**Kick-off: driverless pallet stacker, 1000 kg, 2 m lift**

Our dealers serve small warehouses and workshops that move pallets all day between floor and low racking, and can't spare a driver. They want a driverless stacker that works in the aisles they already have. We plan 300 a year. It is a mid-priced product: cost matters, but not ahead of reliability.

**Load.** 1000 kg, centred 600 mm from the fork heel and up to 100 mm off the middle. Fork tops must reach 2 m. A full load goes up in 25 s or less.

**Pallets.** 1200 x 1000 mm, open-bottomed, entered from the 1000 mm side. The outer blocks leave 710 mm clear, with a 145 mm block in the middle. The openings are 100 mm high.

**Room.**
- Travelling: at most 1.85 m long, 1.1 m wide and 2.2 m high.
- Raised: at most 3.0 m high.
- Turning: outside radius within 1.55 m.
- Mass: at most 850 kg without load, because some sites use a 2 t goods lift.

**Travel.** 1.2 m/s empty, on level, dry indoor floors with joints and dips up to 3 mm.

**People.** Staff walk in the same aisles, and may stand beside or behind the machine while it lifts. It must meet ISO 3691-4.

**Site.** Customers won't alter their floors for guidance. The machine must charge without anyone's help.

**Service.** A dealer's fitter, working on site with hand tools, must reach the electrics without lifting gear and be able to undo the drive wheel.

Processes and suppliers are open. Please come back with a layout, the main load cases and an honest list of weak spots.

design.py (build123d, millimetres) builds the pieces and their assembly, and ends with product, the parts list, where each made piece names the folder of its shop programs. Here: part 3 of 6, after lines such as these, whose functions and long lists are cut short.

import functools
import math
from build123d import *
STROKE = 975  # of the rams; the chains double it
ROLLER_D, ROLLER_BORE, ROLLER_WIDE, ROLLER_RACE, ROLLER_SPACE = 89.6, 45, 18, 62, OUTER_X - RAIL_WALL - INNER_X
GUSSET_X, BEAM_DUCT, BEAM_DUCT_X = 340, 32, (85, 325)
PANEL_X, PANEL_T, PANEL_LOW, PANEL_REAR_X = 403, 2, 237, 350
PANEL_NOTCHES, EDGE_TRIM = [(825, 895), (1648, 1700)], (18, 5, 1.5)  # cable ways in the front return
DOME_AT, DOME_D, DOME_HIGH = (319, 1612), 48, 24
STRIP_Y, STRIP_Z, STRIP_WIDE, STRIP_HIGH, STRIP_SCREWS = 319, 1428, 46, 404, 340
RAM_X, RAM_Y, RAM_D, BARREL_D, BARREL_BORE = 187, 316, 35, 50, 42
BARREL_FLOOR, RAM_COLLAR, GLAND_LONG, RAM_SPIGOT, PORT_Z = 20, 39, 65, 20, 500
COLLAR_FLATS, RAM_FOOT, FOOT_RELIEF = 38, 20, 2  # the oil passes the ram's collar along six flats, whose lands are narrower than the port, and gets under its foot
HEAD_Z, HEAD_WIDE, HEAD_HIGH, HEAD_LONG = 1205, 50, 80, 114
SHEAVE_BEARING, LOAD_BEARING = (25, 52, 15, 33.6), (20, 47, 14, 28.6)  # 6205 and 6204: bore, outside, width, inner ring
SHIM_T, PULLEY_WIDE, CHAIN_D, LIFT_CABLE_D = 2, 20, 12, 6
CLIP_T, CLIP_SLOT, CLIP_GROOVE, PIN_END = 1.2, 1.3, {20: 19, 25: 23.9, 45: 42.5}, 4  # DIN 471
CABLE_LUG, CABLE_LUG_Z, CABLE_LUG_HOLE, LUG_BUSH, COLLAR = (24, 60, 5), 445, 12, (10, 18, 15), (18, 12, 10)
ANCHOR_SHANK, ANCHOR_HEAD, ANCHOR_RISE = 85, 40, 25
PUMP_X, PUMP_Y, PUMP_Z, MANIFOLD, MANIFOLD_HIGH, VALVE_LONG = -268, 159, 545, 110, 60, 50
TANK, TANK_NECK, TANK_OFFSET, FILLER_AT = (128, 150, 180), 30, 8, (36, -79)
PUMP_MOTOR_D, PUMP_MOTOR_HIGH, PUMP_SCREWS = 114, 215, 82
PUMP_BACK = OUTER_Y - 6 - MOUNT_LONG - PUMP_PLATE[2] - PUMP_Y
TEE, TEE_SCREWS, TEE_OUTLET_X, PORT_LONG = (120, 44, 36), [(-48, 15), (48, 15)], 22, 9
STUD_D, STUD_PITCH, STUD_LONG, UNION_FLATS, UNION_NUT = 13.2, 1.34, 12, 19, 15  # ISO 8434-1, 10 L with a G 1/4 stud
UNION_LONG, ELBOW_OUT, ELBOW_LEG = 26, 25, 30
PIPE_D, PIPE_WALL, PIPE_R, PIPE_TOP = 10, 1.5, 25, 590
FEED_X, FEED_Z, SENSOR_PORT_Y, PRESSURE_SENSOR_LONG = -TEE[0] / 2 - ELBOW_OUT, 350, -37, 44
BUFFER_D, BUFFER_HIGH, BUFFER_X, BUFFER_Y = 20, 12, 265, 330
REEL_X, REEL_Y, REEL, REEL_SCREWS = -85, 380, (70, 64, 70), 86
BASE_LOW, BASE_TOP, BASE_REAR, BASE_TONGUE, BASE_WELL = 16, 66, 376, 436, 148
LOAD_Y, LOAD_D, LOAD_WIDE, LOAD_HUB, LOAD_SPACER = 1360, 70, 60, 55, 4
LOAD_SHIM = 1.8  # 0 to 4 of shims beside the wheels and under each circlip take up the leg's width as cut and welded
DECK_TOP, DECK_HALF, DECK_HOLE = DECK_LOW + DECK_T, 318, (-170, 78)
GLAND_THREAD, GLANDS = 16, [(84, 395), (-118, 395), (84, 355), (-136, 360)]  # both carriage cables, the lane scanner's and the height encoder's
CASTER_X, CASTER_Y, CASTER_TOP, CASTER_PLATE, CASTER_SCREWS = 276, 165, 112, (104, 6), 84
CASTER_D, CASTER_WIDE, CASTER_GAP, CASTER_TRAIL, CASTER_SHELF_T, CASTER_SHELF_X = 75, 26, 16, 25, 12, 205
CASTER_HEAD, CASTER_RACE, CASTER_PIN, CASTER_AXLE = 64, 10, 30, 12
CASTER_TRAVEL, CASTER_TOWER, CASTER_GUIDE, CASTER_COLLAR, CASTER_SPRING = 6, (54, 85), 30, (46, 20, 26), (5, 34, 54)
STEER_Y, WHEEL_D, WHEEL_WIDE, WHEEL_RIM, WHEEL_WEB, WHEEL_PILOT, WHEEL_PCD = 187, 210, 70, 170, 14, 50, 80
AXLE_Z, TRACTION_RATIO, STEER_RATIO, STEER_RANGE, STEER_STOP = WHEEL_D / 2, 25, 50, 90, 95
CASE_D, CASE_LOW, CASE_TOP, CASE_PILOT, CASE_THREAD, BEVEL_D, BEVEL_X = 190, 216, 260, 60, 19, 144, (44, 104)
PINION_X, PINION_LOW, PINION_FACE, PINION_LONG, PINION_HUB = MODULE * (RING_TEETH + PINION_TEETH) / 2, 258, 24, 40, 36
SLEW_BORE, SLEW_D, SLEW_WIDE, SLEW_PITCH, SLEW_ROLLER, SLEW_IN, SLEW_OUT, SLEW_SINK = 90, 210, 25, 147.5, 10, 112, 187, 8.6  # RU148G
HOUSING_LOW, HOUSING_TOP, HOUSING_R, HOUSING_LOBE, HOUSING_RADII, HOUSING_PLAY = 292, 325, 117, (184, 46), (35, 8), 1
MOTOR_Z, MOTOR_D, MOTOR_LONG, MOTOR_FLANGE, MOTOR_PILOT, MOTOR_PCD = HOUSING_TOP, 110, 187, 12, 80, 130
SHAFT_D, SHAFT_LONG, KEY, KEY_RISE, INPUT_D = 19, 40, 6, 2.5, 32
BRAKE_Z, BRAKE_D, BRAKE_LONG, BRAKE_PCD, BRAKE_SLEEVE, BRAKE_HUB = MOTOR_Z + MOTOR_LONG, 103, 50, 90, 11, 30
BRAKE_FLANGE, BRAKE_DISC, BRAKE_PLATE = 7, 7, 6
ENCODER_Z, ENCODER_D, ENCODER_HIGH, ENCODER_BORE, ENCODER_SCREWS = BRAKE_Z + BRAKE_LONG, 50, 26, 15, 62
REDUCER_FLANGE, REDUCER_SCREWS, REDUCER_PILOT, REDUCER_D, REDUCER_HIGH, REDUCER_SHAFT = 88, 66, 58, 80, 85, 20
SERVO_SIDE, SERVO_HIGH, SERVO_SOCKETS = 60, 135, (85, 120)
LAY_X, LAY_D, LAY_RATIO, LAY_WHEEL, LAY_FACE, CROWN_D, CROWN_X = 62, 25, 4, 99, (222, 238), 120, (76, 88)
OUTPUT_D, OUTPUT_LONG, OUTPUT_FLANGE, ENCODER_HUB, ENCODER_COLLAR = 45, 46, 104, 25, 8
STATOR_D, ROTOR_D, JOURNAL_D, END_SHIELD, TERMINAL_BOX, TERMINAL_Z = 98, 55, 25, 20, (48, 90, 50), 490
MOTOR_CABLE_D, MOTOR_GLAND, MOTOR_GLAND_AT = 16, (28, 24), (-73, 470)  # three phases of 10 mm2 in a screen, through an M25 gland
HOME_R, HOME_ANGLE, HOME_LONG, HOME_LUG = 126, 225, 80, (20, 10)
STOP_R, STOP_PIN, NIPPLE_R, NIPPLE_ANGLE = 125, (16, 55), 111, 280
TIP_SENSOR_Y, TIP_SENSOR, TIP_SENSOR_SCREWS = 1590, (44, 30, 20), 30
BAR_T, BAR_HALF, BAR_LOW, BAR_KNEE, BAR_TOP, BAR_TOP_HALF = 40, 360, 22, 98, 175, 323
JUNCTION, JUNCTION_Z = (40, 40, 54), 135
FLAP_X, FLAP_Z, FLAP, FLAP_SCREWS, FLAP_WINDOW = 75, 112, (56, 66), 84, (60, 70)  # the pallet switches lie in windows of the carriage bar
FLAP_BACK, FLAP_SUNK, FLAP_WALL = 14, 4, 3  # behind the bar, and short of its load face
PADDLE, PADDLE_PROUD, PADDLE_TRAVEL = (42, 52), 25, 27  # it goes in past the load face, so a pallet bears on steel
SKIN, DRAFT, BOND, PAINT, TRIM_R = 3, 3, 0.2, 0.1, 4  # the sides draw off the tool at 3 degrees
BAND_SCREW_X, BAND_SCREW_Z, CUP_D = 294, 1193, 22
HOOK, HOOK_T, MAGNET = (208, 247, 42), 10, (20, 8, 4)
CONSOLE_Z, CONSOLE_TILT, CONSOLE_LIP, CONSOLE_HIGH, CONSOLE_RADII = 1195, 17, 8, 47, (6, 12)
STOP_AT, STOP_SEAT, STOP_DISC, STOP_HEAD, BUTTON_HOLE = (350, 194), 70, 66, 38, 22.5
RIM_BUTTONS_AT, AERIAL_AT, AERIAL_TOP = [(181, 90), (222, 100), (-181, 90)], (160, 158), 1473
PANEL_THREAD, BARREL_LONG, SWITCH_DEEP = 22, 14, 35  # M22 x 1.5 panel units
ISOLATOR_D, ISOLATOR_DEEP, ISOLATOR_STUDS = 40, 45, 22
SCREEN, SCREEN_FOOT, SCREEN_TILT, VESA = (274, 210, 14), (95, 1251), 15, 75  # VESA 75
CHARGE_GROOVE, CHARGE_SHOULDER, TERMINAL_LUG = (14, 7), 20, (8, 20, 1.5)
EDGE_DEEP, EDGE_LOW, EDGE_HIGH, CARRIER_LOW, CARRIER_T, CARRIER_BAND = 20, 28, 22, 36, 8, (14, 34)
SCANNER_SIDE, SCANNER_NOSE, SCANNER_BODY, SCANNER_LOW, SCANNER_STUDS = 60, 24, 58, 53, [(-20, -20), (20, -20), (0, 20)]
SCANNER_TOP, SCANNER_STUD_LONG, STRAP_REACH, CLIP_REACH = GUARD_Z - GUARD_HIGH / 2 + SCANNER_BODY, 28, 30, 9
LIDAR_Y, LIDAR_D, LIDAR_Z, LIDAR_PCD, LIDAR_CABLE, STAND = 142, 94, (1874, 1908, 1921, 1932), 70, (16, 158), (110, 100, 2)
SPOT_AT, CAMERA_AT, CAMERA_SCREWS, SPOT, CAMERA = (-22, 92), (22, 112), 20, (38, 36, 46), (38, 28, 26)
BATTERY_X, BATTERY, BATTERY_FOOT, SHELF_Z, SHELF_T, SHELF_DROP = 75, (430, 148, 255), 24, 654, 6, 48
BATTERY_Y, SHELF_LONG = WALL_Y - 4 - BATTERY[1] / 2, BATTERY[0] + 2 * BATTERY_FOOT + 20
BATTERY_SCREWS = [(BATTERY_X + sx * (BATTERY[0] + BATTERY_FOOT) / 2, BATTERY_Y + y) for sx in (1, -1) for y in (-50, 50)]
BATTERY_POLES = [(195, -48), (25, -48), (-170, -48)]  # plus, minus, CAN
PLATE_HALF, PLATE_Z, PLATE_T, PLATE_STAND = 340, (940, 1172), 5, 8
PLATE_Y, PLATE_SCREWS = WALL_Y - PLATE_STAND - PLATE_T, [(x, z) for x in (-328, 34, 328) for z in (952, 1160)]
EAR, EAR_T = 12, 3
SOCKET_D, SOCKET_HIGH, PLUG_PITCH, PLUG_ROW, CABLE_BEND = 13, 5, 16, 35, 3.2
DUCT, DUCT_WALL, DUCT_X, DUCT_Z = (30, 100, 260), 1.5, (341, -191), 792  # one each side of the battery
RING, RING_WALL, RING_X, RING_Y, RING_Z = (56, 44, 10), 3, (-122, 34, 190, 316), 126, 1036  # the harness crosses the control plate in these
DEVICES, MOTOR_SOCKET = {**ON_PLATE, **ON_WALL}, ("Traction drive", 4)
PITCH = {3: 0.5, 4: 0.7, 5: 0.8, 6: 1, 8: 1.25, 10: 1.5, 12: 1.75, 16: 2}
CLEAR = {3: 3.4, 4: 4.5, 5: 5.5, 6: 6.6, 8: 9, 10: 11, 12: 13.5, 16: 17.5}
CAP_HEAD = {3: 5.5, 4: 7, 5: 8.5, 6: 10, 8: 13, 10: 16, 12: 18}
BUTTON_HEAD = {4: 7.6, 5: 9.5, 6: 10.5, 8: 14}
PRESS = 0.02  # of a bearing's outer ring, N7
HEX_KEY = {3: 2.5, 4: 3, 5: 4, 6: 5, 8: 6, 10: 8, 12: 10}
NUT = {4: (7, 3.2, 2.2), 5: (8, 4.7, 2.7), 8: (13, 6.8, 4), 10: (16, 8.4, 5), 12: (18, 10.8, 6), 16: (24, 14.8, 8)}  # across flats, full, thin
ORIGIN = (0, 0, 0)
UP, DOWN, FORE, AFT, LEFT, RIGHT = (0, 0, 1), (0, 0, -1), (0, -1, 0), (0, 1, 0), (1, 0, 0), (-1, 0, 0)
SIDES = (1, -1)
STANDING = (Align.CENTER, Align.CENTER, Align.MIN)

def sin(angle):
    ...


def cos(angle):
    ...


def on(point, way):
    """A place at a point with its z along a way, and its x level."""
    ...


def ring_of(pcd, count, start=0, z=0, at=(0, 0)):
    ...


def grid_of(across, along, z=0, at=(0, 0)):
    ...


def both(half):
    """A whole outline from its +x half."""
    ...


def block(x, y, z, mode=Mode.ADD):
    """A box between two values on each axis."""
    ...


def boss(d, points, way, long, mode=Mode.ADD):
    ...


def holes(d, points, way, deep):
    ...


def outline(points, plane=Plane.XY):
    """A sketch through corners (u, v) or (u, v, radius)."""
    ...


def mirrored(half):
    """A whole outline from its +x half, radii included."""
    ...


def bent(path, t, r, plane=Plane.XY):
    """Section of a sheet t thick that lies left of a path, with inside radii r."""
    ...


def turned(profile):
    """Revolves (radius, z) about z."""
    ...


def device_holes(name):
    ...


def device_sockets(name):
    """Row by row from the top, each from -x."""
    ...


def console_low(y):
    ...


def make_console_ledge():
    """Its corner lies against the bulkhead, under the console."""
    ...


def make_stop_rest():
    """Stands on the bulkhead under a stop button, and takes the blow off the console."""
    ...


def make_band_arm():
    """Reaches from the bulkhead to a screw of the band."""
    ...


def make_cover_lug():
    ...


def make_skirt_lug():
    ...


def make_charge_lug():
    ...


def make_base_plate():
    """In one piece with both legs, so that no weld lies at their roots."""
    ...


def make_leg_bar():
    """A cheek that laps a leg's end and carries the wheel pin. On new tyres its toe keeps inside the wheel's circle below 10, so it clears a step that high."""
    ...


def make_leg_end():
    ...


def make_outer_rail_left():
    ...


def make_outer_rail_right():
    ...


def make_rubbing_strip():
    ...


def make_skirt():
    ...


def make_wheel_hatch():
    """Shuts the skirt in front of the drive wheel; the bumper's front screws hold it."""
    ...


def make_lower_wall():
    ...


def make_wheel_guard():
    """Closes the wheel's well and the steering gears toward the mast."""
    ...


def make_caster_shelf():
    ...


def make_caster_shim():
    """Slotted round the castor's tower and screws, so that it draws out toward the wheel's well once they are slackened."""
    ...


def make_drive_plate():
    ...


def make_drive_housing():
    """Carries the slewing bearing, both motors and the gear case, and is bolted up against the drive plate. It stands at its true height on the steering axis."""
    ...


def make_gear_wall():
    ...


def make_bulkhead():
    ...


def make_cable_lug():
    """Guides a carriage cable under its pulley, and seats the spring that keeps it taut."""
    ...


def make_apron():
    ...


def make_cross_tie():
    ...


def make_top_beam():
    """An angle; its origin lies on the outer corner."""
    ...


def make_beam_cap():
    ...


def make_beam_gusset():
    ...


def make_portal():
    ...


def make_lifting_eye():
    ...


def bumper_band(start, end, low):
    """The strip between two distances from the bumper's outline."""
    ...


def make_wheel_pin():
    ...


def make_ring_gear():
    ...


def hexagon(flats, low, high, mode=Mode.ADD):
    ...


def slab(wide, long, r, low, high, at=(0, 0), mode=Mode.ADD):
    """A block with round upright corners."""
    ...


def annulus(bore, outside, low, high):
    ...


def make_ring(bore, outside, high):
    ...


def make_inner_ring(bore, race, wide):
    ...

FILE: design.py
def make_screw(standard, d, long):
    r = d / 2
    shank = [(0, -long), (r - 0.1 * d, -long), (r, 0.1 * d - long)]
    with BuildPart() as screw:
        if standard == "ISO4762":
            turned([*shank, (r, 0), (CAP_HEAD[d] / 2, 0), (CAP_HEAD[d] / 2, 0.9 * d), (CAP_HEAD[d] / 2 - 0.1 * d, d), (0, d)])
            hexagon(HEX_KEY[d], 0.45 * d, d, Mode.SUBTRACT)
        elif standard == "ISO7380":
            turned([*shank, (r, 0), (BUTTON_HEAD[d] / 2, 0), (BUTTON_HEAD[d] / 2, 0.55 * d, 0.46 * d), (0, 0.55 * d)])
            hexagon(0.6 * d, 0.15 * d, d, Mode.SUBTRACT)
        elif standard == "ISO10642":
            turned([*shank, (r, -0.62 * d), (1.12 * d, 0), (0, 0)])
            hexagon(0.6 * d, -0.4 * d, 0, Mode.SUBTRACT)
        elif standard == "ISO4026":
            turned([*shank, (r, 0), (0, 0)])
            hexagon(r, -0.4 * d, 0, Mode.SUBTRACT)
        else:
            turned([*shank, (r, 0), (0, 0)])
            hexagon(NUT[d][0], 0, 0.64 * d)
    return screw.part


def make_nut(d, flats, high):
    with BuildPart() as nut:
        hexagon(flats, 0, high)
        holes(d, [ORIGIN], UP, high)
    return nut.part


def make_standoff(d, flats, high, stud):
    with BuildPart() as standoff:
        hexagon(flats, 0, high)
        boss(d, [ORIGIN], DOWN, stud)
        holes(d, [(0, 0, high)], DOWN, 0.8 * high)
    return standoff.part


def make_pin(d, long, bore=0):
    """A dowel, or with a bore a slotted spring pin."""
    side = [(bore / 2, 0), (d / 2 - 0.4, 0), (d / 2, 0.8)]
    with BuildPart() as pin:
        turned(side + [(r, long - z) for r, z in reversed(side)])
        if bore:
            block((-0.25, 0.25), (0, d), (0, long), Mode.SUBTRACT)
    return pin.part


def make_circlip(d, t, lug):
    inner = CLIP_GROOVE[d] / 2
    with BuildPart() as clip:  # DIN 471
        with BuildSketch():
            with Locations((0, 0.6)):
                Circle(inner + 0.55 * lug)
            Rectangle(12, inner + lug, align=(Align.CENTER, Align.MAX))
            Circle(inner + lug, mode=Mode.INTERSECT)
            Circle(inner, mode=Mode.SUBTRACT)
            Rectangle(4, 2 * inner, align=(Align.CENTER, Align.MAX), mode=Mode.SUBTRACT)
            with Locations(*[(4 * s, -inner - 1.4) for s in SIDES]):
                Circle(1, mode=Mode.SUBTRACT)
        extrude(amount=t)
    return clip.part


def make_outer_ring(race, outside, wide):
    """With its balls or rollers, and its seals set back from the faces."""
    side = [(race / 2, 0.3), ((race + outside) / 4, 0.3), ((race + outside) / 4, 0), (outside / 2 - 0.5, 0), (outside / 2, 0.5)]
    with BuildPart() as ring:
        turned(side + [(r, wide - z) for r, z in reversed(side)])
    return ring.part


def make_buffer():
    with BuildPart() as buffer:
        boss(BUFFER_D, [ORIGIN], UP, BUFFER_HIGH)
        boss(6, [ORIGIN], DOWN, 8)
    return buffer.part


def make_grommet(hole, wall):
    side = [(0.42 * hole, 1.5), (0.55 * hole, 1.5), (0.55 * hole, 0), (hole / 2, 0)]
    with BuildPart() as grommet:
        turned(side + [(r, -wall - z) for r, z in reversed(side)])
    return grommet.part


def make_gland():
    r = GLAND_THREAD / 2
    with BuildPart() as gland:
        turned([(0, -8), (r, -8), (r, 0), (7.6, 0), (7.6, 5.5), (10.6, 5.5), (10.6, 25, 5), (0, 25)])
        hexagon(19, 0, 3.5)
        holes(LIFT_CABLE_D + 0.2, [(0, 0, -8)], UP, 33)
    return gland.part


def make_lug_bush():
    """It reaches through its lug into the spring."""
    bore, flange, long = LUG_BUSH
    with BuildPart() as bush:
        annulus(bore, CABLE_LUG_HOLE + PRESS, 1 - long, 0)
        annulus(bore, flange, 0, 1)
    return bush.part


def make_cable_collar():
    d, high, spigot = COLLAR
    with BuildPart() as collar:
        annulus(LIFT_CABLE_D, d, -high, 0)
        annulus(LIFT_CABLE_D, CABLE_LUG_HOLE, 0, spigot)
    return collar.part


def make_edge_trim():
    """Its origin lies on the sheet's edge, with z pointing off it."""
    long, grip, t = EDGE_TRIM
    with BuildPart() as trim:
        extrude(outline(mirrored([(PANEL_T / 2 + t, -grip), (PANEL_T / 2 + t, t, t)]), Plane.YZ), long / 2, both=True)
        block((-long, long), (-PANEL_T / 2, PANEL_T / 2), (-grip, 0), Mode.SUBTRACT)
    return trim.part


def make_magnet():
    with BuildPart() as magnet:
        Box(*MAGNET, align=STANDING)
    return magnet.part


def make_grease_nipple():
    with BuildPart() as nipple:  # DIN 71412 A
        turned([(1, -5.5), (3, -5.5), (3, 0), (2.2, 0), (2.2, 6.5), (3.25, 8), (2, 10.5), (1, 10.5)])
        hexagon(7, 0, 3)
        holes(2, [ORIGIN], UP, 3)
    return nipple.part


def make_shoulder_screw():
    with BuildPart() as screw:  # ISO 7379
        turned([(0, -9.5), (2.5, -9.5), (2.5, 0), (3, 0), (3, CHARGE_SHOULDER), (5, CHARGE_SHOULDER), (5, CHARGE_SHOULDER + 4.5, 0.5), (0, CHARGE_SHOULDER + 4.5)])
        hexagon(3, CHARGE_SHOULDER + 2.1, CHARGE_SHOULDER + 4.5, Mode.SUBTRACT)
    return screw.part


def make_terminal_lug():
    barrel, reach, t = TERMINAL_LUG
    with BuildPart() as lug:
        boss(10, [ORIGIN], UP, t)
        block((-10, 0), (-3, 3), (0, t))
        boss(barrel, [(-reach, 0, barrel / 2)], LEFT, reach - 8)
        holes(CLEAR[5], [ORIGIN], UP, t)
    return lug.part


def make_screw_cup():
    with BuildPart() as cup:
        turned([(CLEAR[5] / 2, 0), (CUP_D / 2, 0), (CUP_D / 2 - 1, 3), (6, 3), (6, 1), (CLEAR[5] / 2, 1)])
    return cup.part


# Bought: wheels


def make_load_hub():
    seat, deep = (LOAD_BEARING[1] - PRESS) / 2, LOAD_BEARING[2]
    side = [(seat - 3, deep), (seat, deep), (seat, 0.5), (seat + 0.5, 0), (LOAD_HUB / 2, 0)]
    with BuildPart() as hub:
        turned(side + [(r, LOAD_WIDE - z) for r, z in reversed(side)])
    return hub.part


def make_tyre(rim, d, low, high):
    with BuildPart() as tyre:
        turned([(rim / 2, low), (d / 2, low, 4), (d / 2, high, 4), (rim / 2, high)])
    return tyre.part

def make_wheel_hub():
    side = [(WHEEL_PILOT / 2, WHEEL_WEB / 2), (WHEEL_RIM / 2 - 10, WHEEL_WEB / 2, 6), (WHEEL_RIM / 2 - 8, WHEEL_WIDE / 2), (WHEEL_RIM / 2, WHEEL_WIDE / 2)]
    with BuildPart() as hub:
        turned(side + [(r, -z, *corner) for r, z, *corner in reversed(side)])
        holes(CLEAR[10], ring_of(WHEEL_PCD, 6, z=-WHEEL_WEB / 2), UP, WHEEL_WEB)
    return hub.part


def make_caster_plate():
    """With the tower that holds the spring."""
    (side, t), (tower, high), (collar, low, top) = CASTER_PLATE, CASTER_TOWER, CASTER_COLLAR
    with BuildPart() as plate:
        slab(side, side, 8, -t, 0)
        boss(tower, [ORIGIN], UP, high)
        holes(CLEAR[8], grid_of(CASTER_SCREWS, CASTER_SCREWS), DOWN, t)
        holes(collar + 0.2, [(0, 0, low - CASTER_TRAVEL)], UP, top + CASTER_SPRING[2] - low + CASTER_TRAVEL)
        Box(CASTER_GUIDE + 0.2, CASTER_GUIDE + 0.2, 2 * low, mode=Mode.SUBTRACT)
    return plate.part


def make_caster_slider():
    """The swivel race, on a square guide whose collar the spring presses down."""
    (collar, low, top), race = CASTER_COLLAR, -CASTER_PLATE[1] - CASTER_TRAVEL
    with BuildPart() as slider:
        boss(CASTER_HEAD, [(0, 0, race)], DOWN, CASTER_RACE)
        slab(CASTER_GUIDE, CASTER_GUIDE, 2, race, low)
        boss(collar, [(0, 0, low)], UP, top - low)
        holes(CASTER_PIN + 0.1, [(0, 0, race - CASTER_RACE)], UP, CASTER_RACE - 2)
    return slider.part


def make_caster_fork():
    top, axle, half = -CASTER_PLATE[1] - CASTER_TRAVEL - CASTER_RACE, CASTER_D / 2 - CASTER_TOP, CASTER_GAP / 2 - 0.2
    with BuildPart() as fork:
        boss(CASTER_HEAD, [(0, 0, top)], DOWN, 8)
        boss(CASTER_PIN, [(0, 0, top)], UP, CASTER_RACE - 3)
        extrude(outline([(-28, top - 5), (-CASTER_TRAIL - 16, axle - 16, 14), (-CASTER_TRAIL + 14, axle - 16, 14), (28, top - 5)], Plane.YZ), half, both=True)
        holes(CASTER_AXLE + 0.1, [(-half, -CASTER_TRAIL, axle)], LEFT, 2 * half)
    return fork.part


def make_caster_wheels():
    inner, outer, r = CASTER_GAP / 2, CASTER_GAP / 2 + CASTER_WIDE, CASTER_D / 2
    side = [(CASTER_AXLE / 2, inner), (r, inner, 4), (r, outer, 4), (r - 12, outer), (r - 14, outer - 4), (0, outer - 4)]
    with BuildPart() as wheels:
        turned(side + [(x, -z, *corner) for x, z, *corner in reversed(side)])
    return wheels.part


# Bought: drive unit, whose gearbox case and traction motor stand at their true heights on the steering axis; the gearbox steers under a motor that stands still


def key_on(d, low, high, mode=Mode.ADD):
    """A parallel key to DIN 6885, or its way in a hub."""
    block((0, d / 2 + KEY_RISE + 0.3 * (mode == Mode.SUBTRACT)), (-KEY / 2, KEY / 2), (low, high), mode)


def make_slew_inner():
    r, middle = SLEW_PITCH / 2 - 0.5, SLEW_WIDE / 2
    with BuildPart() as ring:
        turned([(SLEW_BORE / 2, 0.6), (SLEW_BORE / 2 + 0.6, 0), (r, 0), (r, middle - SLEW_ROLLER / 2 - 1), (r + SLEW_ROLLER / 2 + 1, middle), (r, middle + SLEW_ROLLER / 2 + 1), (r, SLEW_WIDE),
                (SLEW_BORE / 2 + 0.6, SLEW_WIDE), (SLEW_BORE / 2, SLEW_WIDE - 0.6)])
        holes(CLEAR[8], ring_of(SLEW_IN, 12), UP, SLEW_WIDE)
        holes(14, ring_of(SLEW_IN, 12, z=SLEW_WIDE), DOWN, SLEW_SINK)
    return ring.part


def make_slew_outer():
    r, middle = SLEW_PITCH / 2 + 0.5, SLEW_WIDE / 2
    with BuildPart() as ring:
        turned([(SLEW_D / 2, 0), (r, 0), (r, middle - SLEW_ROLLER / 2), (r + SLEW_ROLLER / 2, middle), (r, middle + SLEW_ROLLER / 2), (r, SLEW_WIDE), (SLEW_D / 2, SLEW_WIDE)])
        holes(CLEAR[8], ring_of(SLEW_OUT, 12, 15), UP, SLEW_WIDE)
        holes(14, ring_of(SLEW_OUT, 12, 15), UP, SLEW_SINK)
    return ring.part


def make_gearbox_case():
    inner, outer = BEVEL_X
    with BuildPart() as case:
        turned([(0, CASE_LOW), (CASE_D / 2, CASE_LOW, 10), (CASE_D / 2, CASE_TOP), (CASE_PILOT / 2 - 0.05, CASE_TOP), (CASE_PILOT / 2 - 0.05, CASE_TOP + 6), (0, CASE_TOP + 6)])
        boss(BEVEL_D, [(inner, 0, AXLE_Z)], LEFT, outer - inner - 8)
        boss(BEVEL_D - 44, [(inner, 0, AXLE_Z)], LEFT, outer - inner)
        boss(13, [(outer - 8, y, z) for y, z, _ in ring_of(BEVEL_D - 22, 8, 22.5, at=(0, AXLE_Z))], LEFT, 6)
        extrude(outline(both([(56, AXLE_Z), (38, CASE_LOW + 20)]), Plane.YZ.offset(inner)), 42)
        with Locations(Location((0, 0, CASE_TOP), (0, 0, HOME_ANGLE))):
            block((CASE_D / 2 - 10, HOME_R + 8), (-HOME_LUG[0] / 2, HOME_LUG[0] / 2), (-HOME_LUG[1], 0))  # the home switch sees it, and the stops meet it
        boss(LAY_WHEEL + 15, [(LAY_X, 0, CASE_LOW)], UP, LAY_FACE[1] + 4 - CASE_LOW)
        holes(INPUT_D + 0.1, [(0, 0, LAY_FACE[0])], UP, CASE_TOP - CASE_LOW)
        holes(INPUT_D + 6.1, [(0, 0, LAY_FACE[1] + 2)], UP, 8)
        holes(LAY_WHEEL + 2, [(LAY_X, 0, LAY_FACE[0])], UP, LAY_FACE[1] - LAY_FACE[0])
        holes(LAY_D + 0.1, [(LAY_X, 0, LAY_FACE[0])], DOWN, LAY_FACE[0] - AXLE_Z - 35)
        holes(CROWN_D + 2, [(CROWN_X[0], 0, AXLE_Z)], LEFT, CROWN_X[1] - CROWN_X[0])
        holes(OUTPUT_D + 0.1, [(inner, 0, AXLE_Z)], LEFT, OUTPUT_LONG)
        holes(8, ring_of(SLEW_IN, 12, z=CASE_TOP), DOWN, CASE_THREAD)
    return case.part


def make_gearbox_input():
    top = MOTOR_Z - 8
    with BuildPart() as sleeve:
        boss(2 * LAY_X - LAY_WHEEL - 1, [(0, 0, LAY_FACE[0])], UP, top - LAY_FACE[0])  # pinion
        boss(INPUT_D, [(0, 0, LAY_FACE[1] + 2)], UP, top - LAY_FACE[1] - 2)
        boss(INPUT_D + 6, [(0, 0, LAY_FACE[1] + 2)], UP, 8)
        holes(SHAFT_D, [(0, 0, top)], DOWN, SHAFT_LONG)
        key_on(SHAFT_D, top - SHAFT_LONG, top, Mode.SUBTRACT)
    return sleeve.part


def make_gearbox_shaft():
    with BuildPart() as shaft:  # helical wheel above, bevel pinion below
        boss(LAY_WHEEL, [(0, 0, LAY_FACE[0])], UP, LAY_FACE[1] - LAY_FACE[0])
        boss(LAY_D, [(0, 0, LAY_FACE[0])], DOWN, LAY_FACE[0] - AXLE_Z - 36)
    return shaft.part


def make_gearbox_output():
    face, pilot = WHEEL_WEB / 2, WHEEL_PILOT / 2 - 0.03
    with BuildPart() as flange:
        turned([(0, -face), (pilot - 1, -face), (pilot, 1 - face), (pilot, face), (OUTPUT_FLANGE / 2, face), (OUTPUT_FLANGE / 2, face + 20), (OUTPUT_D / 2, face + 20, 4),
                (OUTPUT_D / 2, BEVEL_X[0] + OUTPUT_LONG), (0, BEVEL_X[0] + OUTPUT_LONG)])
        boss(CROWN_D, [(0, 0, CROWN_X[0])], UP, CROWN_X[1] - CROWN_X[0])  # crown wheel
        holes(10, ring_of(WHEEL_PCD, 6, z=face), UP, 20)
    return flange.part


def make_motor_housing():
    (wide, reach, high), top = TERMINAL_BOX, BRAKE_Z
    with BuildPart() as housing:
        slab(MOTOR_D, MOTOR_D, 8, MOTOR_Z, MOTOR_Z + MOTOR_FLANGE)
        boss(MOTOR_D, [(0, 0, MOTOR_Z)], UP, MOTOR_LONG)
        boss(MOTOR_PILOT - 0.05, [(0, 0, MOTOR_Z)], DOWN, 3)
        slab(wide, reach, 5, TERMINAL_Z - high, TERMINAL_Z, (0, -reach / 2))
        boss(MOTOR_GLAND[0], [(wide / 2, *MOTOR_GLAND_AT)], LEFT, MOTOR_GLAND[1])
        holes(STATOR_D, [(0, 0, MOTOR_Z + END_SHIELD)], UP, MOTOR_LONG - 2 * END_SHIELD)
        holes(JOURNAL_D + 0.1, [(0, 0, MOTOR_Z - 3)], UP, MOTOR_LONG + 3)
        holes(CLEAR[8], ring_of(MOTOR_PCD, 4, 45, MOTOR_Z), UP, MOTOR_FLANGE)
        holes(5, ring_of(BRAKE_PCD, 3, 90, top), DOWN, 13)
    return housing.part


def make_motor_stator():
    with BuildPart() as stator:
        annulus(ROTOR_D + 1, STATOR_D, MOTOR_Z + END_SHIELD + 10, BRAKE_Z - END_SHIELD - 10)
    return stator.part


def make_motor_rotor():
    with BuildPart() as rotor:
        boss(ROTOR_D, [(0, 0, MOTOR_Z + END_SHIELD)], UP, MOTOR_LONG - 2 * END_SHIELD)
        boss(JOURNAL_D, [(0, 0, MOTOR_Z)], UP, MOTOR_LONG)
        boss(SHAFT_D, [(0, 0, MOTOR_Z - SHAFT_LONG)], UP, SHAFT_LONG + MOTOR_LONG + BRAKE_LONG - 15)
        boss(ENCODER_BORE, [(0, 0, BRAKE_Z)], UP, BRAKE_LONG + ENCODER_HIGH + ENCODER_COLLAR)
        key_on(SHAFT_D, MOTOR_Z - SHAFT_LONG + 3, MOTOR_Z - 9)
        key_on(SHAFT_D, BRAKE_Z + BRAKE_FLANGE, BRAKE_Z + BRAKE_FLANGE + 20)
    return rotor.part


def make_brake_body():
    with BuildPart() as body:
        annulus(BRAKE_HUB + 1, BRAKE_D, 0, BRAKE_FLANGE)
        annulus(BRAKE_HUB + 1, BRAKE_D - 1, BRAKE_FLANGE + BRAKE_DISC, BRAKE_LONG)  # armature plate and coil
        annulus(BRAKE_HUB + 1, BRAKE_D, BRAKE_FLANGE + BRAKE_DISC + BRAKE_PLATE, BRAKE_LONG)
        boss(BRAKE_SLEEVE, ring_of(BRAKE_PCD, 3, 90), UP, BRAKE_LONG)
        boss(CAP_HEAD[5], ring_of(BRAKE_PCD - 16, 2, 55, BRAKE_LONG), UP, 5)  # release screws, for pushing a dead truck
        holes(CLEAR[5], ring_of(BRAKE_PCD, 3, 90), UP, BRAKE_LONG)
        holes(3, ring_of(ENCODER_SCREWS, 2, z=BRAKE_LONG), DOWN, 8)
    return body.part


def make_brake_disc():
    with BuildPart() as disc:
        annulus(SHAFT_D, BRAKE_PCD - BRAKE_SLEEVE - 2, BRAKE_FLANGE + 0.2, BRAKE_FLANGE + BRAKE_DISC - 0.2)  # as released
        annulus(SHAFT_D, BRAKE_HUB, BRAKE_FLANGE + 0.2, BRAKE_FLANGE + 20)
        key_on(SHAFT_D, 0, BRAKE_LONG, Mode.SUBTRACT)
    return disc.part


def make_encoder_case():
    with BuildPart() as case:
        slab(ENCODER_SCREWS + 10, 12, 5, 0, 1)
        boss(ENCODER_D, [ORIGIN], UP, ENCODER_HIGH)
        holes(ENCODER_HUB + 0.1, [ORIGIN], UP, ENCODER_HIGH)
        holes(CLEAR[3], ring_of(ENCODER_SCREWS, 2), UP, 1)
    return case.part


def make_encoder_hub():
    with BuildPart() as hub:
        annulus(ENCODER_BORE, ENCODER_HUB, 1, ENCODER_HIGH + ENCODER_COLLAR)
        holes(3, [(0, 0, ENCODER_HIGH + ENCODER_COLLAR / 2)], LEFT, ENCODER_HUB)
    return hub.part


def make_steering_reducer():
    with BuildPart() as case:
        slab(REDUCER_FLANGE, REDUCER_FLANGE, 8, 0, 10)
        boss(REDUCER_D, [ORIGIN], UP, REDUCER_HIGH)
        boss(REDUCER_PILOT - 0.03, [ORIGIN], DOWN, 12)
        holes(JOURNAL_D + 0.1, [(0, 0, -12)], UP, REDUCER_HIGH + 12)
        holes(REDUCER_D - 20, [(0, 0, 20)], UP, REDUCER_HIGH - 30)
        holes(CLEAR[6], grid_of(REDUCER_SCREWS, REDUCER_SCREWS), UP, 10)
    return case.part


def make_steering_shaft():
    low = PINION_LOW - HOUSING_TOP
    with BuildPart() as shaft:
        boss(REDUCER_D - 22, [(0, 0, 20)], UP, REDUCER_HIGH - 40)  # planet carrier
        boss(JOURNAL_D, [(0, 0, low + PINION_LONG)], UP, 20 - low - PINION_LONG)
        boss(REDUCER_SHAFT, [(0, 0, low + 0.5)], UP, PINION_LONG)
        key_on(REDUCER_SHAFT, low + 4, low + PINION_LONG - 4)
        holes(6, [(0, 0, low)], UP, 18)
    return shaft.part


def make_steering_motor():
    with BuildPart() as case:
        slab(SERVO_SIDE, SERVO_SIDE, 8, REDUCER_HIGH, REDUCER_HIGH + SERVO_HIGH - 25)
        boss(SERVO_SIDE - 4, [(0, 0, REDUCER_HIGH)], UP, SERVO_HIGH)  # encoder cap
        boss(SOCKET_D, [(0, 0, REDUCER_HIGH + z) for z in SERVO_SOCKETS], FORE, SERVO_SIDE / 2 + SOCKET_HIGH)
        holes(14.1, [(0, 0, REDUCER_HIGH)], UP, SERVO_HIGH - 10)
        holes(31, [(0, 0, REDUCER_HIGH + 15)], UP, SERVO_HIGH - 55)
    return case.part


def make_steering_rotor():
    with BuildPart() as rotor:
        boss(14, [(0, 0, REDUCER_HIGH - 19.5)], UP, SERVO_HIGH + 5)
        boss(30, [(0, 0, REDUCER_HIGH + 15)], UP, SERVO_HIGH - 55)
    return rotor.part


def make_proximity_switch(long):
    with BuildPart() as switch:
        boss(12, [ORIGIN], UP, long)
    return switch.part


# Bought: lift


BARREL_PORT = (-BARREL_D / 2 - PORT_LONG, 0, PORT_Z - BASE_TOP)
TEE_INLET, TEE_OUTLETS = (-TEE[0] / 2, 0, FEED_Z - DECK_TOP), [(s * TEE_OUTLET_X, 0, TEE[2]) for s in SIDES]
MANIFOLD_PORTS = [(MANIFOLD / 2 + PORT_LONG, 0, MANIFOLD_HIGH / 2), (MANIFOLD / 2, SENSOR_PORT_Y, MANIFOLD_HIGH / 2)]  # outlet and pressure sensor


def make_barrel():
    top = BARREL_FLOOR + RAM_COLLAR + STROKE + GLAND_LONG
    with BuildPart() as barrel:
        turned([(0, 0), (BARREL_D / 2 - 1, 0), (BARREL_D / 2, 1), (BARREL_D / 2, top - 2), (BARREL_D / 2 - 2, top), (RAM_D / 2 + 0.05, top), (RAM_D / 2 + 0.05, top - GLAND_LONG),
                (BARREL_BORE / 2, top - GLAND_LONG), (BARREL_BORE / 2, BARREL_FLOOR), (0, BARREL_FLOOR)])
        boss(20, [(1 - BARREL_D / 2 + 2, 0, PORT_Z - BASE_TOP)], RIGHT, PORT_LONG + 3)  # G 1/4 with burst valve
        holes(6, [(0, 0, PORT_Z - BASE_TOP)], RIGHT, BARREL_D)
        holes(STUD_D, [BARREL_PORT], LEFT, STUD_LONG + 0.5)
        holes(10, [ORIGIN], UP, BARREL_FLOOR - 3)
    return barrel.part


def make_ram():
    shoulder, collar = HEAD_Z - BASE_TOP, BARREL_BORE / 2 - 0.1
    with BuildPart() as ram:
        turned([(0, BARREL_FLOOR), (RAM_FOOT / 2, BARREL_FLOOR), (collar, BARREL_FLOOR + FOOT_RELIEF), (collar, BARREL_FLOOR + RAM_COLLAR), (RAM_D / 2, BARREL_FLOOR + RAM_COLLAR), (RAM_D / 2, shoulder),
                (RAM_SPIGOT / 2, shoulder), (RAM_SPIGOT / 2, shoulder + 13), (RAM_SPIGOT / 2 - 1, shoulder + 14), (0, shoulder + 14)])
        with BuildSketch(Plane.XY.offset(BARREL_FLOOR)):
            Circle(BARREL_D / 2)
            RegularPolygon(COLLAR_FLATS / 2, 6, major_radius=False, rotation=30, mode=Mode.SUBTRACT)
        extrude(amount=RAM_COLLAR, mode=Mode.SUBTRACT)
        holes(12, [(0, 0, shoulder + 14)], DOWN, 30)
    return ram.part


def make_tee_block():
    wide, long, high = TEE
    with BuildPart() as tee:
        slab(wide, long, 3, 0, high)
        holes(7, [TEE_INLET], LEFT, wide / 2 + TEE_OUTLET_X + 5)
        holes(STUD_D, [TEE_INLET], LEFT, STUD_LONG + 2)
        holes(STUD_D, TEE_OUTLETS, DOWN, STUD_LONG + 2)
        holes(CLEAR[6], [(*p, 0) for p in TEE_SCREWS], UP, high)
    return tee.part


def union_nut(seat):
    """The nut and cutting ring on a pipe's end; seat: its mouth, looking along the pipe."""
    with BuildSketch(Plane(seat)) as nut_section:
        RegularPolygon(UNION_FLATS / 2, 6, major_radius=False)
    extrude(nut_section.sketch, -UNION_NUT)
    holes(PIPE_D, [seat.position], -Plane(seat).z_dir, UNION_NUT)


def port_stud(collar):
    boss(STUD_D, [ORIGIN], DOWN, STUD_LONG)
    hexagon(UNION_FLATS, 0, collar)


def make_union():
    with BuildPart() as union:
        port_stud(7)
        boss(16, [ORIGIN], UP, UNION_LONG - UNION_NUT)
        union_nut(Pos(0, 0, UNION_LONG))
        holes(7, [(0, 0, -STUD_LONG)], UP, STUD_LONG + UNION_LONG)
    return union.part


def make_elbow():
    """Its pipe leaves along y."""
    with BuildPart() as elbow:
        port_stud(7)
        block((-7, 7), (-7, ELBOW_LEG - UNION_NUT), (ELBOW_OUT - 7, ELBOW_OUT + 7))
        boss(STUD_D, [ORIGIN], UP, ELBOW_OUT)
        union_nut(on((0, ELBOW_LEG, ELBOW_OUT), AFT))
        holes(7, [(0, 0, -STUD_LONG)], UP, STUD_LONG + ELBOW_OUT + 4)
        holes(6, [(0, 0, ELBOW_OUT)], AFT, ELBOW_LEG)
    return elbow.part


def make_pressure_sensor():
    with BuildPart() as sensor:
        port_stud(8)
        boss(UNION_FLATS - 1, [ORIGIN], UP, 34)
        boss(SOCKET_D, [ORIGIN], UP, PRESSURE_SENSOR_LONG)
    return sensor.part


def make_manifold():
    middle = MANIFOLD_HIGH / 2
    with BuildPart() as manifold:
        block((-MANIFOLD / 2, MANIFOLD / 2), (-MANIFOLD / 2, PUMP_BACK), (0, MANIFOLD_HIGH))
        chamfer(manifold.edges().filter_by(Axis.Z), 4)
        boss(22, [(MANIFOLD / 2, 0, middle)], LEFT, PORT_LONG)  # G 1/4
        boss(36, [(-MANIFOLD / 2, 20, middle)], RIGHT, VALVE_LONG)  # lowering valve
        boss(20, [(-MANIFOLD / 2, -25, middle)], RIGHT, 22)  # relief valve
        holes(10, [(s * PUMP_SCREWS / 2, PUMP_BACK, middle) for s in SIDES], FORE, 20)
        holes(STUD_D, MANIFOLD_PORTS, RIGHT, STUD_LONG + 2)
    return manifold.part


def make_tank():
    wide, long, high = TANK
    elbow = -TANK_NECK - 20
    with BuildPart() as tank:
        slab(wide, long, 20, -TANK_NECK - high, -TANK_NECK, (0, TANK_OFFSET))
        turned([(0, -TANK_NECK), (wide / 2 - 2, -TANK_NECK), (wide / 2 - 2, -8), (MANIFOLD / 2, 0), (0, 0)])
        boss(20, [(*FILLER_AT, elbow)], AFT, wide / 4)
        boss(26, [(*FILLER_AT, elbow - 12)], UP, 46)  # filler with breather cap
    return tank.part


def make_pump_motor():
    r, top = PUMP_MOTOR_D / 2, MANIFOLD_HIGH + PUMP_MOTOR_HIGH
    with BuildPart() as motor:
        turned([(0, MANIFOLD_HIGH), (r - 4, MANIFOLD_HIGH), (r - 4, MANIFOLD_HIGH + 20), (r, MANIFOLD_HIGH + 20), (r, top, 8), (0, top)])
        boss(2 * SOCKET_D, [(0, 0, top)], UP, SOCKET_HIGH)
    return motor.part


def make_chain_anchor():
    with BuildPart() as anchor:
        boss(16, [ORIGIN], DOWN, ANCHOR_SHANK)
        extrude(outline(mirrored([(11, 0), (11, ANCHOR_HEAD, 8)]), Plane.YZ), 12, both=True)
        boss(5, [(-14, 0, ANCHOR_HEAD - 10)], LEFT, 28)  # clevis pin
    return anchor.part


def make_reel():
    wide, long, high = REEL
    with BuildPart() as reel:
        slab(REEL_SCREWS + 14, 30, 5, 0, EAR_T)
        slab(wide, long, 6, 0, high)
        boss(12, [(0, 0, high)], UP, 10)
        holes(CLEAR[5], ring_of(REEL_SCREWS, 2), UP, EAR_T)
    return reel.part


# Bought: electrics


def make_device(name):
    wide, high, deep = DEVICES[name][1]
    with BuildPart() as device:
        slab(wide, high + 2 * EAR, 4, 0, EAR_T)
        slab(wide, high, 4, 0, deep)
        if wide >= 80:
            with Locations(*[(s * wide / 2, 0, z) for s in SIDES for z in range(8, deep - 8, 7)]):
                Box(8, high, 3.5, mode=Mode.SUBTRACT)  # cooling ribs
        boss(SOCKET_D, [(*p, deep) for p in device_sockets(name)], UP, SOCKET_HIGH)
        if name == MOTOR_SOCKET[0]:
            boss(MOTOR_GLAND[0], [(*device_sockets(name)[MOTOR_SOCKET[1]], deep)], UP, SOCKET_HIGH)
        holes(CLEAR[4], [(*p, 0) for p in device_holes(name)], UP, EAR_T)
    return device.part


def make_battery():
    long, deep, high = BATTERY
    with BuildPart() as battery:
        slab(long + 2 * BATTERY_FOOT, deep - 16, 5, 0, EAR_T)
        slab(long, deep, 8, 0, high)
        chamfer(battery.edges().group_by(Axis.Z)[-1], 3)
        boss(22, [(*p, high) for p in BATTERY_POLES], UP, 2 * SOCKET_HIGH)
        block((-18, 18), (-deep / 2 - 20, 0), (high - 60, high - 44))  # SB50 socket for a hand charger, which wakes a flat battery
        block((-15, 15), (-deep / 2 - 20, -deep / 2 - 5), (high - 58, high - 46), Mode.SUBTRACT)
        holes(CLEAR[6], [(x - BATTERY_X, y - BATTERY_Y, 0) for x, y in BATTERY_SCREWS], UP, EAR_T)
    return battery.part


def make_duct():
    wide, deep, long = DUCT
    with BuildPart() as duct:
        slab(wide, long + 2 * EAR, 4, 0, EAR_T)
        block((-wide / 2, wide / 2), (-long / 2, long / 2), (0, deep))
        block((DUCT_WALL - wide / 2, wide / 2 - DUCT_WALL), (-long / 2, long / 2), (EAR_T, deep - DUCT_WALL), Mode.SUBTRACT)
        holes(CLEAR[4], ring_of(long + EAR, 2, 90), UP, EAR_T)
    return duct.part


def make_beam_duct():
    inside = BEAM_DUCT / 2 - DUCT_WALL
    with BuildPart() as duct:
        block(BEAM_DUCT_X, (0, BEAM_DUCT), (-BEAM_DUCT / 2, BEAM_DUCT / 2))
        block(BEAM_DUCT_X, (DUCT_WALL, BEAM_DUCT - DUCT_WALL), (-inside, inside), Mode.SUBTRACT)
    return duct.part


def make_harness_ring():
    """On a post; the cables are laid in through the slit in its front."""
    (deep, high, wide), middle = RING, PLATE_Y - RING_Y
    with BuildPart() as ring:
        hexagon(8, 0, middle - deep / 2)
        boss(4, [ORIGIN], DOWN, PLATE_T + 1)
        with BuildSketch(Plane.YZ):
            with Locations((0, middle)):
                RectangleRounded(high + 2 * RING_WALL, deep + 2 * RING_WALL, 3 + RING_WALL)
                RectangleRounded(high, deep, 3, mode=Mode.SUBTRACT)
                Rectangle(2, deep, align=(Align.CENTER, Align.MIN), mode=Mode.SUBTRACT)
        extrude(amount=wide / 2, both=True)
    return ring.part


def make_junction_box():
    wide, high, deep = JUNCTION
    with BuildPart() as box:
        slab(14, high + 2 * EAR, 4, 0, EAR_T)
        slab(wide, high, 4, 0, deep)
        holes(CLEAR[4], ring_of(high + EAR, 2, 90), UP, EAR_T)
    return box.part


PADDLE_FOOT, PADDLE_LIP = FLAP_WALL - FLAP_BACK + PADDLE_TRAVEL, BAR_T - FLAP_SUNK - FLAP_WALL


def make_pallet_switch():
    """Its origin lies on the mast's side of the carriage bar."""
    wide, high = PADDLE
    with BuildPart() as switch:
        slab(*FLAP, 8, -FLAP_BACK, BAR_T - FLAP_SUNK)
        slab(20, FLAP_SCREWS + 12, 4, -EAR_T, 0)
        slab(wide + 4.4, high + 4.4, 4, FLAP_WALL - FLAP_BACK, PADDLE_LIP, mode=Mode.SUBTRACT)
        slab(wide + 0.4, high + 0.4, 4, PADDLE_LIP, BAR_T, mode=Mode.SUBTRACT)
        holes(CLEAR[4], ring_of(FLAP_SCREWS, 2, 90), DOWN, EAR_T)
    return switch.part


def make_pallet_paddle():
    wide, high = PADDLE
    with BuildPart() as paddle:
        slab(wide + 4, high + 4, 4, PADDLE_FOOT, PADDLE_LIP)
        slab(wide, high, 4, PADDLE_LIP, BAR_T + PADDLE_PROUD)
        chamfer(paddle.edges().group_by(Axis.Z)[-1], 2)
    return paddle.part


def make_tip_sensor():
    wide, long, high = TIP_SENSOR
    with BuildPart() as sensor:
        slab(wide, long, 3, -high, 0)
        boss(10, [(0, 0, -high / 2)], AFT, long / 2 + 2)  # lens
        holes(CLEAR[4], ring_of(TIP_SENSOR_SCREWS, 2), DOWN, high)
    return sensor.part


# Bought: sensors, lamps and controls


def make_safety_edge():
    with BuildPart() as edge:
        extrude(bumper_band(0, EDGE_DEEP, EDGE_LOW), EDGE_HIGH, dir=UP)
        flat = lambda e: Vector(e.position_at(0.5).X, e.position_at(0.5).Y)
        outer = bumper_band(0, EDGE_DEEP / 2, 0).faces()[0]
        fillet([e for e in edge.edges() if e.length > EDGE_HIGH + 1 and outer.distance_to(flat(e)) < 1], EDGE_HIGH / 2 - 2)
        extrude(bumper_band(*CARRIER_BAND, CARRIER_LOW), CARRIER_T, dir=UP, mode=Mode.SUBTRACT)
    return edge.part


def make_earth_strap():
    with BuildPart() as strap:
        extrude(bent([(0, 0), (-STRAP_REACH, 0), (-STRAP_REACH, -CARRIER_LOW)], 1, 3, Plane.XZ), 2.5, both=True)
        boss(10, [ORIGIN], DOWN, 1)
        holes(CLEAR[5], [ORIGIN], DOWN, 1)
    return strap.part


def make_p_clip():
    with BuildPart() as clip:
        block((-CLIP_REACH, 5), (-5, 5), (0, 1))
        boss(6.5, [(-CLIP_REACH, -5, 3.25)], AFT, 10)
        holes(4.5, [(-CLIP_REACH, -5, 3.25)], AFT, 10)
        holes(CLEAR[5], [ORIGIN], UP, 1)
    return clip.part


def make_scanner():
    """Hangs by its studs; its origin lies on its top face."""
    low, half = SCANNER_LOW - SCANNER_TOP, SCANNER_SIDE / 2
    with BuildPart() as scanner:
        extrude(outline(mirrored([(half, -half, SCANNER_NOSE), (half, half, 6)])), SCANNER_BODY, dir=DOWN)
        turned([(0, low), (27, low), (27, low + 3), (18, low + 3), (23, -SCANNER_BODY), (0, -SCANNER_BODY)])
        boss(4, [(*p, 0) for p in SCANNER_STUDS], UP, SCANNER_STUD_LONG)
    return scanner.part


def make_lidar_base():
    r, high = LIDAR_D / 2, LIDAR_Z[1] - LIDAR_Z[0]
    with BuildPart() as base:
        turned([(0, 0), (r, 0), (r, 6), (r - 3, high), (0, high)])
        holes(4, ring_of(LIDAR_PCD, 3, 90), UP, 9)
    return base.part


def make_lidar_window():
    low, high = (z - LIDAR_Z[0] for z in LIDAR_Z[1:3])
    with BuildPart() as window:
        turned([(0, low), (LIDAR_D / 2 - 3, low), (LIDAR_D / 2 - 2, high), (0, high)])
    return window.part


def make_lidar_cap():
    low, high = (z - LIDAR_Z[0] for z in LIDAR_Z[2:])
    with BuildPart() as cap:
        turned([(0, low), (LIDAR_D / 2 - 2, low), (LIDAR_D / 2, high, 1.5), (0, high)])
    return cap.part


def make_spot_lamp():
    wide, long, high = SPOT
    with BuildPart() as lamp:
        extrude(outline([(-long / 2, 0), (long / 2, 0), (long / 2, high, 12), (-long / 2 + 8, high, 8), (-long / 2, high / 2)], Plane.YZ), wide / 2, both=True)
        boss(12, [(-wide / 2 - 2, 0, high - 14)], LEFT, wide + 4)  # tilt pivots
        holes(24, [(0, -long / 2, high / 3)], AFT, 2)
        holes(4, ring_of(CAMERA_SCREWS, 2), UP, 8)
    return lamp.part


def make_camera():
    wide, long, high = CAMERA
    with BuildPart() as camera:
        slab(wide, long, 3, 0, high)
        boss(16, [(0, 0, high / 2)], FORE, long / 2 + 6)
        holes(4, ring_of(CAMERA_SCREWS, 2), UP, 8)
    return camera.part


def make_screen_case():
    wide, high, deep = SCREEN
    with BuildPart() as case:
        slab(wide, high, 3, -deep, -1)
        holes(4, grid_of(VESA, VESA, -deep), UP, 8)
    return case.part


def make_screen_glass():
    with BuildPart() as glass:
        slab(*SCREEN[:2], 3, -1, 0)
    return glass.part


def barrel_and(head, deep=SWITCH_DEEP):
    """A 22 mm panel unit: its terminals, its threaded barrel, and a head of (radius, z) above the panel."""
    r = PANEL_THREAD / 2
    turned([(0, -deep), (r - 1, -deep), (r - 1, -BARREL_LONG), (r, 1 - BARREL_LONG), (r, 0), *head])


def make_stop_body():
    with BuildPart() as body:
        barrel_and([(STOP_DISC / 2, 0), (STOP_DISC / 2, 1), (15, 2), (15, 8), (0, 8)])
    return body.part


def make_stop_head():
    with BuildPart() as head:
        turned([(0, 8), (STOP_HEAD / 2 - 3, 8), (STOP_HEAD / 2 - 3, 18), (STOP_HEAD / 2, 20), (STOP_HEAD / 2, 30, 3), (0, 30)])
    return head.part


def key_in_lock():
    extrude(outline(mirrored([(4, 17), (4, 22), (10, 26, 3), (10, 46, 7)]), Plane.YZ), 2, both=True)


def make_key_switch():
    with BuildPart() as switch:
        barrel_and([(14.5, 0), (14.5, 12, 2), (10, 12), (10, 17), (0, 17)])
        key_in_lock()
    return switch.part


def make_isolator():
    """Its neck comes up through the console."""
    r, neck, low = ISOLATOR_D / 2, PANEL_THREAD / 2, -SKIN - ISOLATOR_DEEP
    with BuildPart() as isolator:
        turned([(0, low), (r, low, 3), (r, -SKIN - 2), (15, -SKIN - 2), (15, -SKIN), (neck, -SKIN), (neck, 12), (10, 12), (10, 17), (0, 17)])
        boss(SOCKET_D, ring_of(ISOLATOR_STUDS, 2, z=low), DOWN, SOCKET_HIGH)
        key_in_lock()
    return isolator.part


def make_isolator_nut():
    with BuildPart() as bezel:
        turned([(PANEL_THREAD / 2, 0), (14.5, 0), (14.5, 12, 2), (PANEL_THREAD / 2, 12)])
    return bezel.part


def make_push_button():
    with BuildPart() as button:
        barrel_and([(14.5, 0), (14.5, 10, 2), (11, 10), (11, 15, 2), (0, 15)])
    return button.part


def make_rim_bezel():
    with BuildPart() as bezel:
        barrel_and([(15, 0), (13, 2.5), (10, 2.5), (10, 0), (0, 0)])
    return bezel.part


def make_rim_button():
    with BuildPart() as button:
        turned([(0, 0), (10, 0), (10, 3, 1), (0, 3)])
    return button.part


def make_dome_lamp():
    with BuildPart() as lamp:
        barrel_and([(DOME_D / 2, 0), (DOME_D / 2, DOME_HIGH, DOME_HIGH - 2), (0, DOME_HIGH)], BARREL_LONG + 2)
    return lamp.part


def make_light_strip():
    with BuildPart() as strip:
        slab(STRIP_WIDE, STRIP_HIGH, 10, 0, 12)
        fillet(strip.edges().group_by(Axis.Z)[-1], 6)
        holes(4, ring_of(STRIP_SCREWS, 2, 90), UP, 8)
    return strip.part


def make_aerial():
    knuckle, lean = 16, (0, sin(CONSOLE_TILT), cos(CONSOLE_TILT))
    whip = AERIAL_TOP - console_low(AERIAL_AT[1]) - CONSOLE_HIGH - knuckle * cos(CONSOLE_TILT)
    with BuildPart() as aerial:
        turned([(0, -12), (4, -12), (4, 0), (7, 0), (7, knuckle + 7, 6), (0, knuckle + 7)])
        with Locations(on((0, 0, knuckle), lean)):
            Cone(5.5, 4, whip, align=STANDING)
    return aerial.part


# Pieces

BLACK, SILVER, ORANGE, BARE = "#1e1f21 paint", "#88898b paint", "#f5821f paint", "steel"
PLASTIC, RUBBER, TREAD = "black plastic", "black rubber", "#3a3a3c plastic"
S235, S355, CHROME_MOLY, SHAFT_STEEL = "mild steel S235", "structural steel S355", "alloy steel 42CrMo4", "hardened shaft steel"


def made(maker, material=S235, finish=BLACK):
    return maker, {"folder": maker.__name__.removeprefix("make_"), "material": material, "finish": finish}


def bought(maker, name, finish, grams, *threads, sizes=(), **words):
    listed = {"threads": [t for group in threads for t in group]} if threads else {}
    return functools.partial(maker, *sizes), {"bought": name, "finish": finish, "grams": grams, **listed, **words}


def thread(male, d, points, way, long, pitch=None):
    return [{"male": male, "d": d, "pitch": pitch or PITCH[d], "from": list(p), "to": list(Vector(p) + Vector(way) * long)} for p in points]


male, female = functools.partial(thread, True), functools.partial(thread, False)


def screw(standard, d, long, finish="zinc steel"):
    return functools.partial(make_screw, standard, d, long), {"bought": f"{standard} M{d}x{long}", "finish": finish}

def nut(d, thin=False, pitch=""):
    return functools.partial(make_nut, d, NUT[d][0], NUT[d][1 + thin]), {"bought": f"{'ISO4035' if thin else 'ISO4032'} M{d}{pitch}"}


def standoff(d, flats, high, stud):
    name = f"brass hexagon spacer M{d}, {high} long, with a stud of {stud}"
    return bought(make_standoff, name, "brass", round(flats**2 * high / 160), male(d, [ORIGIN], DOWN, stud), female(d, [(0, 0, high)], DOWN, 0.8 * high), sizes=(d, flats, high, stud))


def bearing(name, number, sizes):
    bore, outside, wide, race = sizes
    return {f"{name} inner ring": (functools.partial(make_inner_ring, bore, race, wide), {"bought": f"BEARING {number}"}),
            f"{name} outer ring": (functools.partial(make_outer_ring, race, outside, wide), {"bought": f"BEARING {number}"})}


def spacer(bore, outside, high):
    return bought(make_ring, f"steel spacer ring {bore:g} x {outside:g} x {high:g}", BARE, round((outside**2 - bore**2) * high / 160), sizes=(bore + 0.1, outside, high))


def circlip(d, t=CLIP_T, lug=4.2, grams=2):
    return bought(make_circlip, f"shaft circlip DIN 471 {d} x {t}", "blackened steel", grams, sizes=(d, t, lug), material="spring steel", flexible=True)


def grommet(hole, wall):
    return bought(make_grommet, f"rubber grommet for a hole of {hole:g} in a wall of {wall:g}", RUBBER, 3, sizes=(hole, wall), material="rubber EPDM")


def shims(bore, outside, high, most):
    return bought(make_ring, f"shim rings DIN 988 {bore:g} x {outside:.0f}, {high:g} in all (0 to {most:g} as needed)", BARE, round((outside**2 - bore**2) * high / 160), sizes=(bore + 0.1, outside, high))


def port(points, way):
    return female(STUD_D, points, way, STUD_LONG + 0.5, STUD_PITCH)


def fitting(maker, name, grams):
    return bought(maker, name, "zinc steel", grams, male(STUD_D, [ORIGIN], DOWN, STUD_LONG, STUD_PITCH))


def proximity_switch(long, grams):
    return bought(make_proximity_switch, f"inductive safety switch M12 x 1, {long} long, 4 mm, 24 V", "nickel", grams, male(12, [ORIGIN], UP, long, 1), sizes=(long,))


def panel_unit(maker, name, finish, grams):
    return bought(maker, name, finish, grams, male(PANEL_THREAD, [ORIGIN], DOWN, BARREL_LONG, 1.5))


def device(name, sold_as, finish, grams):
    return {name: bought(make_device, sold_as, finish, grams, sizes=(name,))}


CAP, BUTTON, SUNKEN, HEXAGON, DARK = "ISO4762", "ISO7380", "ISO10642", "ISO4017", "blackened steel"
GEARBOX = f"upright helical and bevel wheel gearbox {TRACTION_RATIO}:1, 300 N m, for a fixed motor, with curved-tooth input coupling, taper roller bearings and seals"
MOTOR = "brushless servo motor 48 V 1.5 kW 3000 rpm, shaft at both ends"
GEARMOTOR = f"servo motor 48 V 400 W 3000 rpm with absolute safety encoder and planetary gearbox {STEER_RATIO}:1"
SLEW = f"sealed crossed roller bearing RU148G, {SLEW_BORE} x {SLEW_D} x {SLEW_WIDE}, bolted, its rings counterbored from opposite sides"
BRAKE = f"spring-applied brake 8 N m, 24 V, bore {SHAFT_D}, with flange and release screws"
ENCODER = f"hollow shaft safety encoder, sine and cosine, 1024 periods, bore {ENCODER_BORE}"
WHEEL, LOAD_WHEEL = f"polyurethane drive wheel {WHEEL_D} x {WHEEL_WIDE}", f"polyurethane pallet roller {LOAD_D} x {LOAD_WIDE}"
# Each castor's spring (44 N/mm, 68 free, 54 fitted) carries 600 N, and 870 N at its stop, so the drive wheel keeps its grip over 6 of bump or dip.
# Its shims keep it within 2 of mid travel as the tyre wears, which leaves 4 for a dip
CASTER = f"spring-loaded twin-wheel swivel castor {CASTER_D}, polyurethane, 400 kg, {2 * CASTER_TRAVEL} of travel"
ROLLER = f"sealed mast roller {ROLLER_BORE} x {ROLLER_D} x {ROLLER_WIDE}"
CYLINDER = f"single-acting hydraulic cylinder, ram {RAM_D}, stroke {STROKE}, 200 bar, with burst valve"
POWER_UNIT = "hydraulic power unit 48 V 2.2 kW, 8 l/min, 3.5 l tank, with check, 17 MPa relief and 24 V proportional lowering valves"
PALLET_SWITCH = f"pallet detection switch with sprung paddle, {PADDLE_TRAVEL} of travel, switching at 5, 24 V"
LIDAR, MONITOR = "navigation lidar 360 degrees, 24 V 8 W, Ethernet", "touch screen 12 inch, 24 V 12 W, VESA 75"
STOP, RIM_BUTTON = "emergency stop button 22 mm, twist release, 2 NC", "flat push button 22 mm, lit 24 V, 1 NO"
PANEL_NUT = bought(make_nut, "lock nut M22 x 1.5 for panel units", PLASTIC, 4, female(PANEL_THREAD, [ORIGIN], UP, 5, 1.5), sizes=(PANEL_THREAD, 26, 5))

PIECES = {
    "Base plate": made(make_base_plate, S355), "Leg bar": made(make_leg_bar, S355), "Leg end": made(make_leg_end, S355),
    "Outer rail left": made(make_outer_rail_left, S355), "Outer rail right": made(make_outer_rail_right, S355),
    "Skirt": made(make_skirt), "Wheel hatch": made(make_wheel_hatch), "Lower wall": made(make_lower_wall), "Wheel guard": made(make_wheel_guard), "Caster shelf": made(make_caster_shelf), "Drive plate": made(make_drive_plate),
    "Bulkhead": made(make_bulkhead), "Apron": made(make_apron), "Cross tie": made(make_cross_tie), "Top beam": made(make_top_beam),
    "Beam cap": made(make_beam_cap), "Beam gusset": made(make_beam_gusset), "Portal": made(make_portal), "Lifting eye": made(make_lifting_eye, S355),
    "Cover lug": made(make_cover_lug), "Skirt lug": made(make_skirt_lug), "Charge lug": made(make_charge_lug), "Band arm": made(make_band_arm), "Console ledge": made(make_console_ledge),
    "Stop rest": made(make_stop_rest), "Gear wall": made(make_gear_wall), "Rubbing strip": made(make_rubbing_strip), "Caster shim": made(make_caster_shim, finish="zinc steel"),
    "Cable lug": made(make_cable_lug),
    # Wheels
    "Wheel pin": made(make_wheel_pin, SHAFT_STEEL, BARE), "Wheel pin clip": circlip(LOAD_BEARING[0]),
    "Load hub": bought(make_load_hub, LOAD_WHEEL, BARE, 380),
    "Load tyre": bought(make_tyre, LOAD_WHEEL, TREAD, 105, sizes=(LOAD_HUB, LOAD_D, 0, LOAD_WIDE)),
    **bearing("Wheel bearing", 6204, LOAD_BEARING),
    "Wheel sleeve": spacer(LOAD_BEARING[0], 27, LOAD_WIDE - 2 * LOAD_BEARING[2]), "Wheel spacer": spacer(LOAD_BEARING[0], 27, LOAD_SPACER),
    "Wheel shim": shims(LOAD_BEARING[0], 28, LOAD_SHIM, 4),
    "Caster plate": bought(make_caster_plate, CASTER, "zinc steel", 1050), "Caster slider": bought(make_caster_slider, CASTER, "zinc steel", 510),
    "Caster spring": bought(make_ring, CASTER, "blackened steel", 110, sizes=(CASTER_SPRING[1] - 2 * CASTER_SPRING[0], *CASTER_SPRING[1:]), material="spring steel"),
    "Caster fork": bought(make_caster_fork, CASTER, "zinc steel", 530),
    "Caster wheels": bought(make_caster_wheels, CASTER, TREAD, 800), "Caster screw": screw(CAP, 8, 30),
    # Drive and steering
    "Slew inner ring": bought(make_slew_inner, SLEW, BARE, 2000), "Slew outer ring": bought(make_slew_outer, SLEW, BARE, 2900), "Slew screw": screw(CAP, 8, 30),
    "Ring gear": made(make_ring_gear, CHROME_MOLY, BARE), "Drive housing": made(make_drive_housing, S355), "Housing screw": screw(CAP, 10, 35), "Gearbox screw": screw(CAP, 8, 60),
    "Steering stop": bought(make_pin, f"hardened dowel pin {STOP_PIN[0]} m6 x {STOP_PIN[1]}, steel, ISO 8734", BARE, 86, sizes=(STOP_PIN[0] + PRESS, STOP_PIN[1])),
    "Gearbox case": bought(make_gearbox_case, GEARBOX, "dark grey paint", 12000, female(8, ring_of(SLEW_IN, 12, z=CASE_TOP), DOWN, CASE_THREAD)),
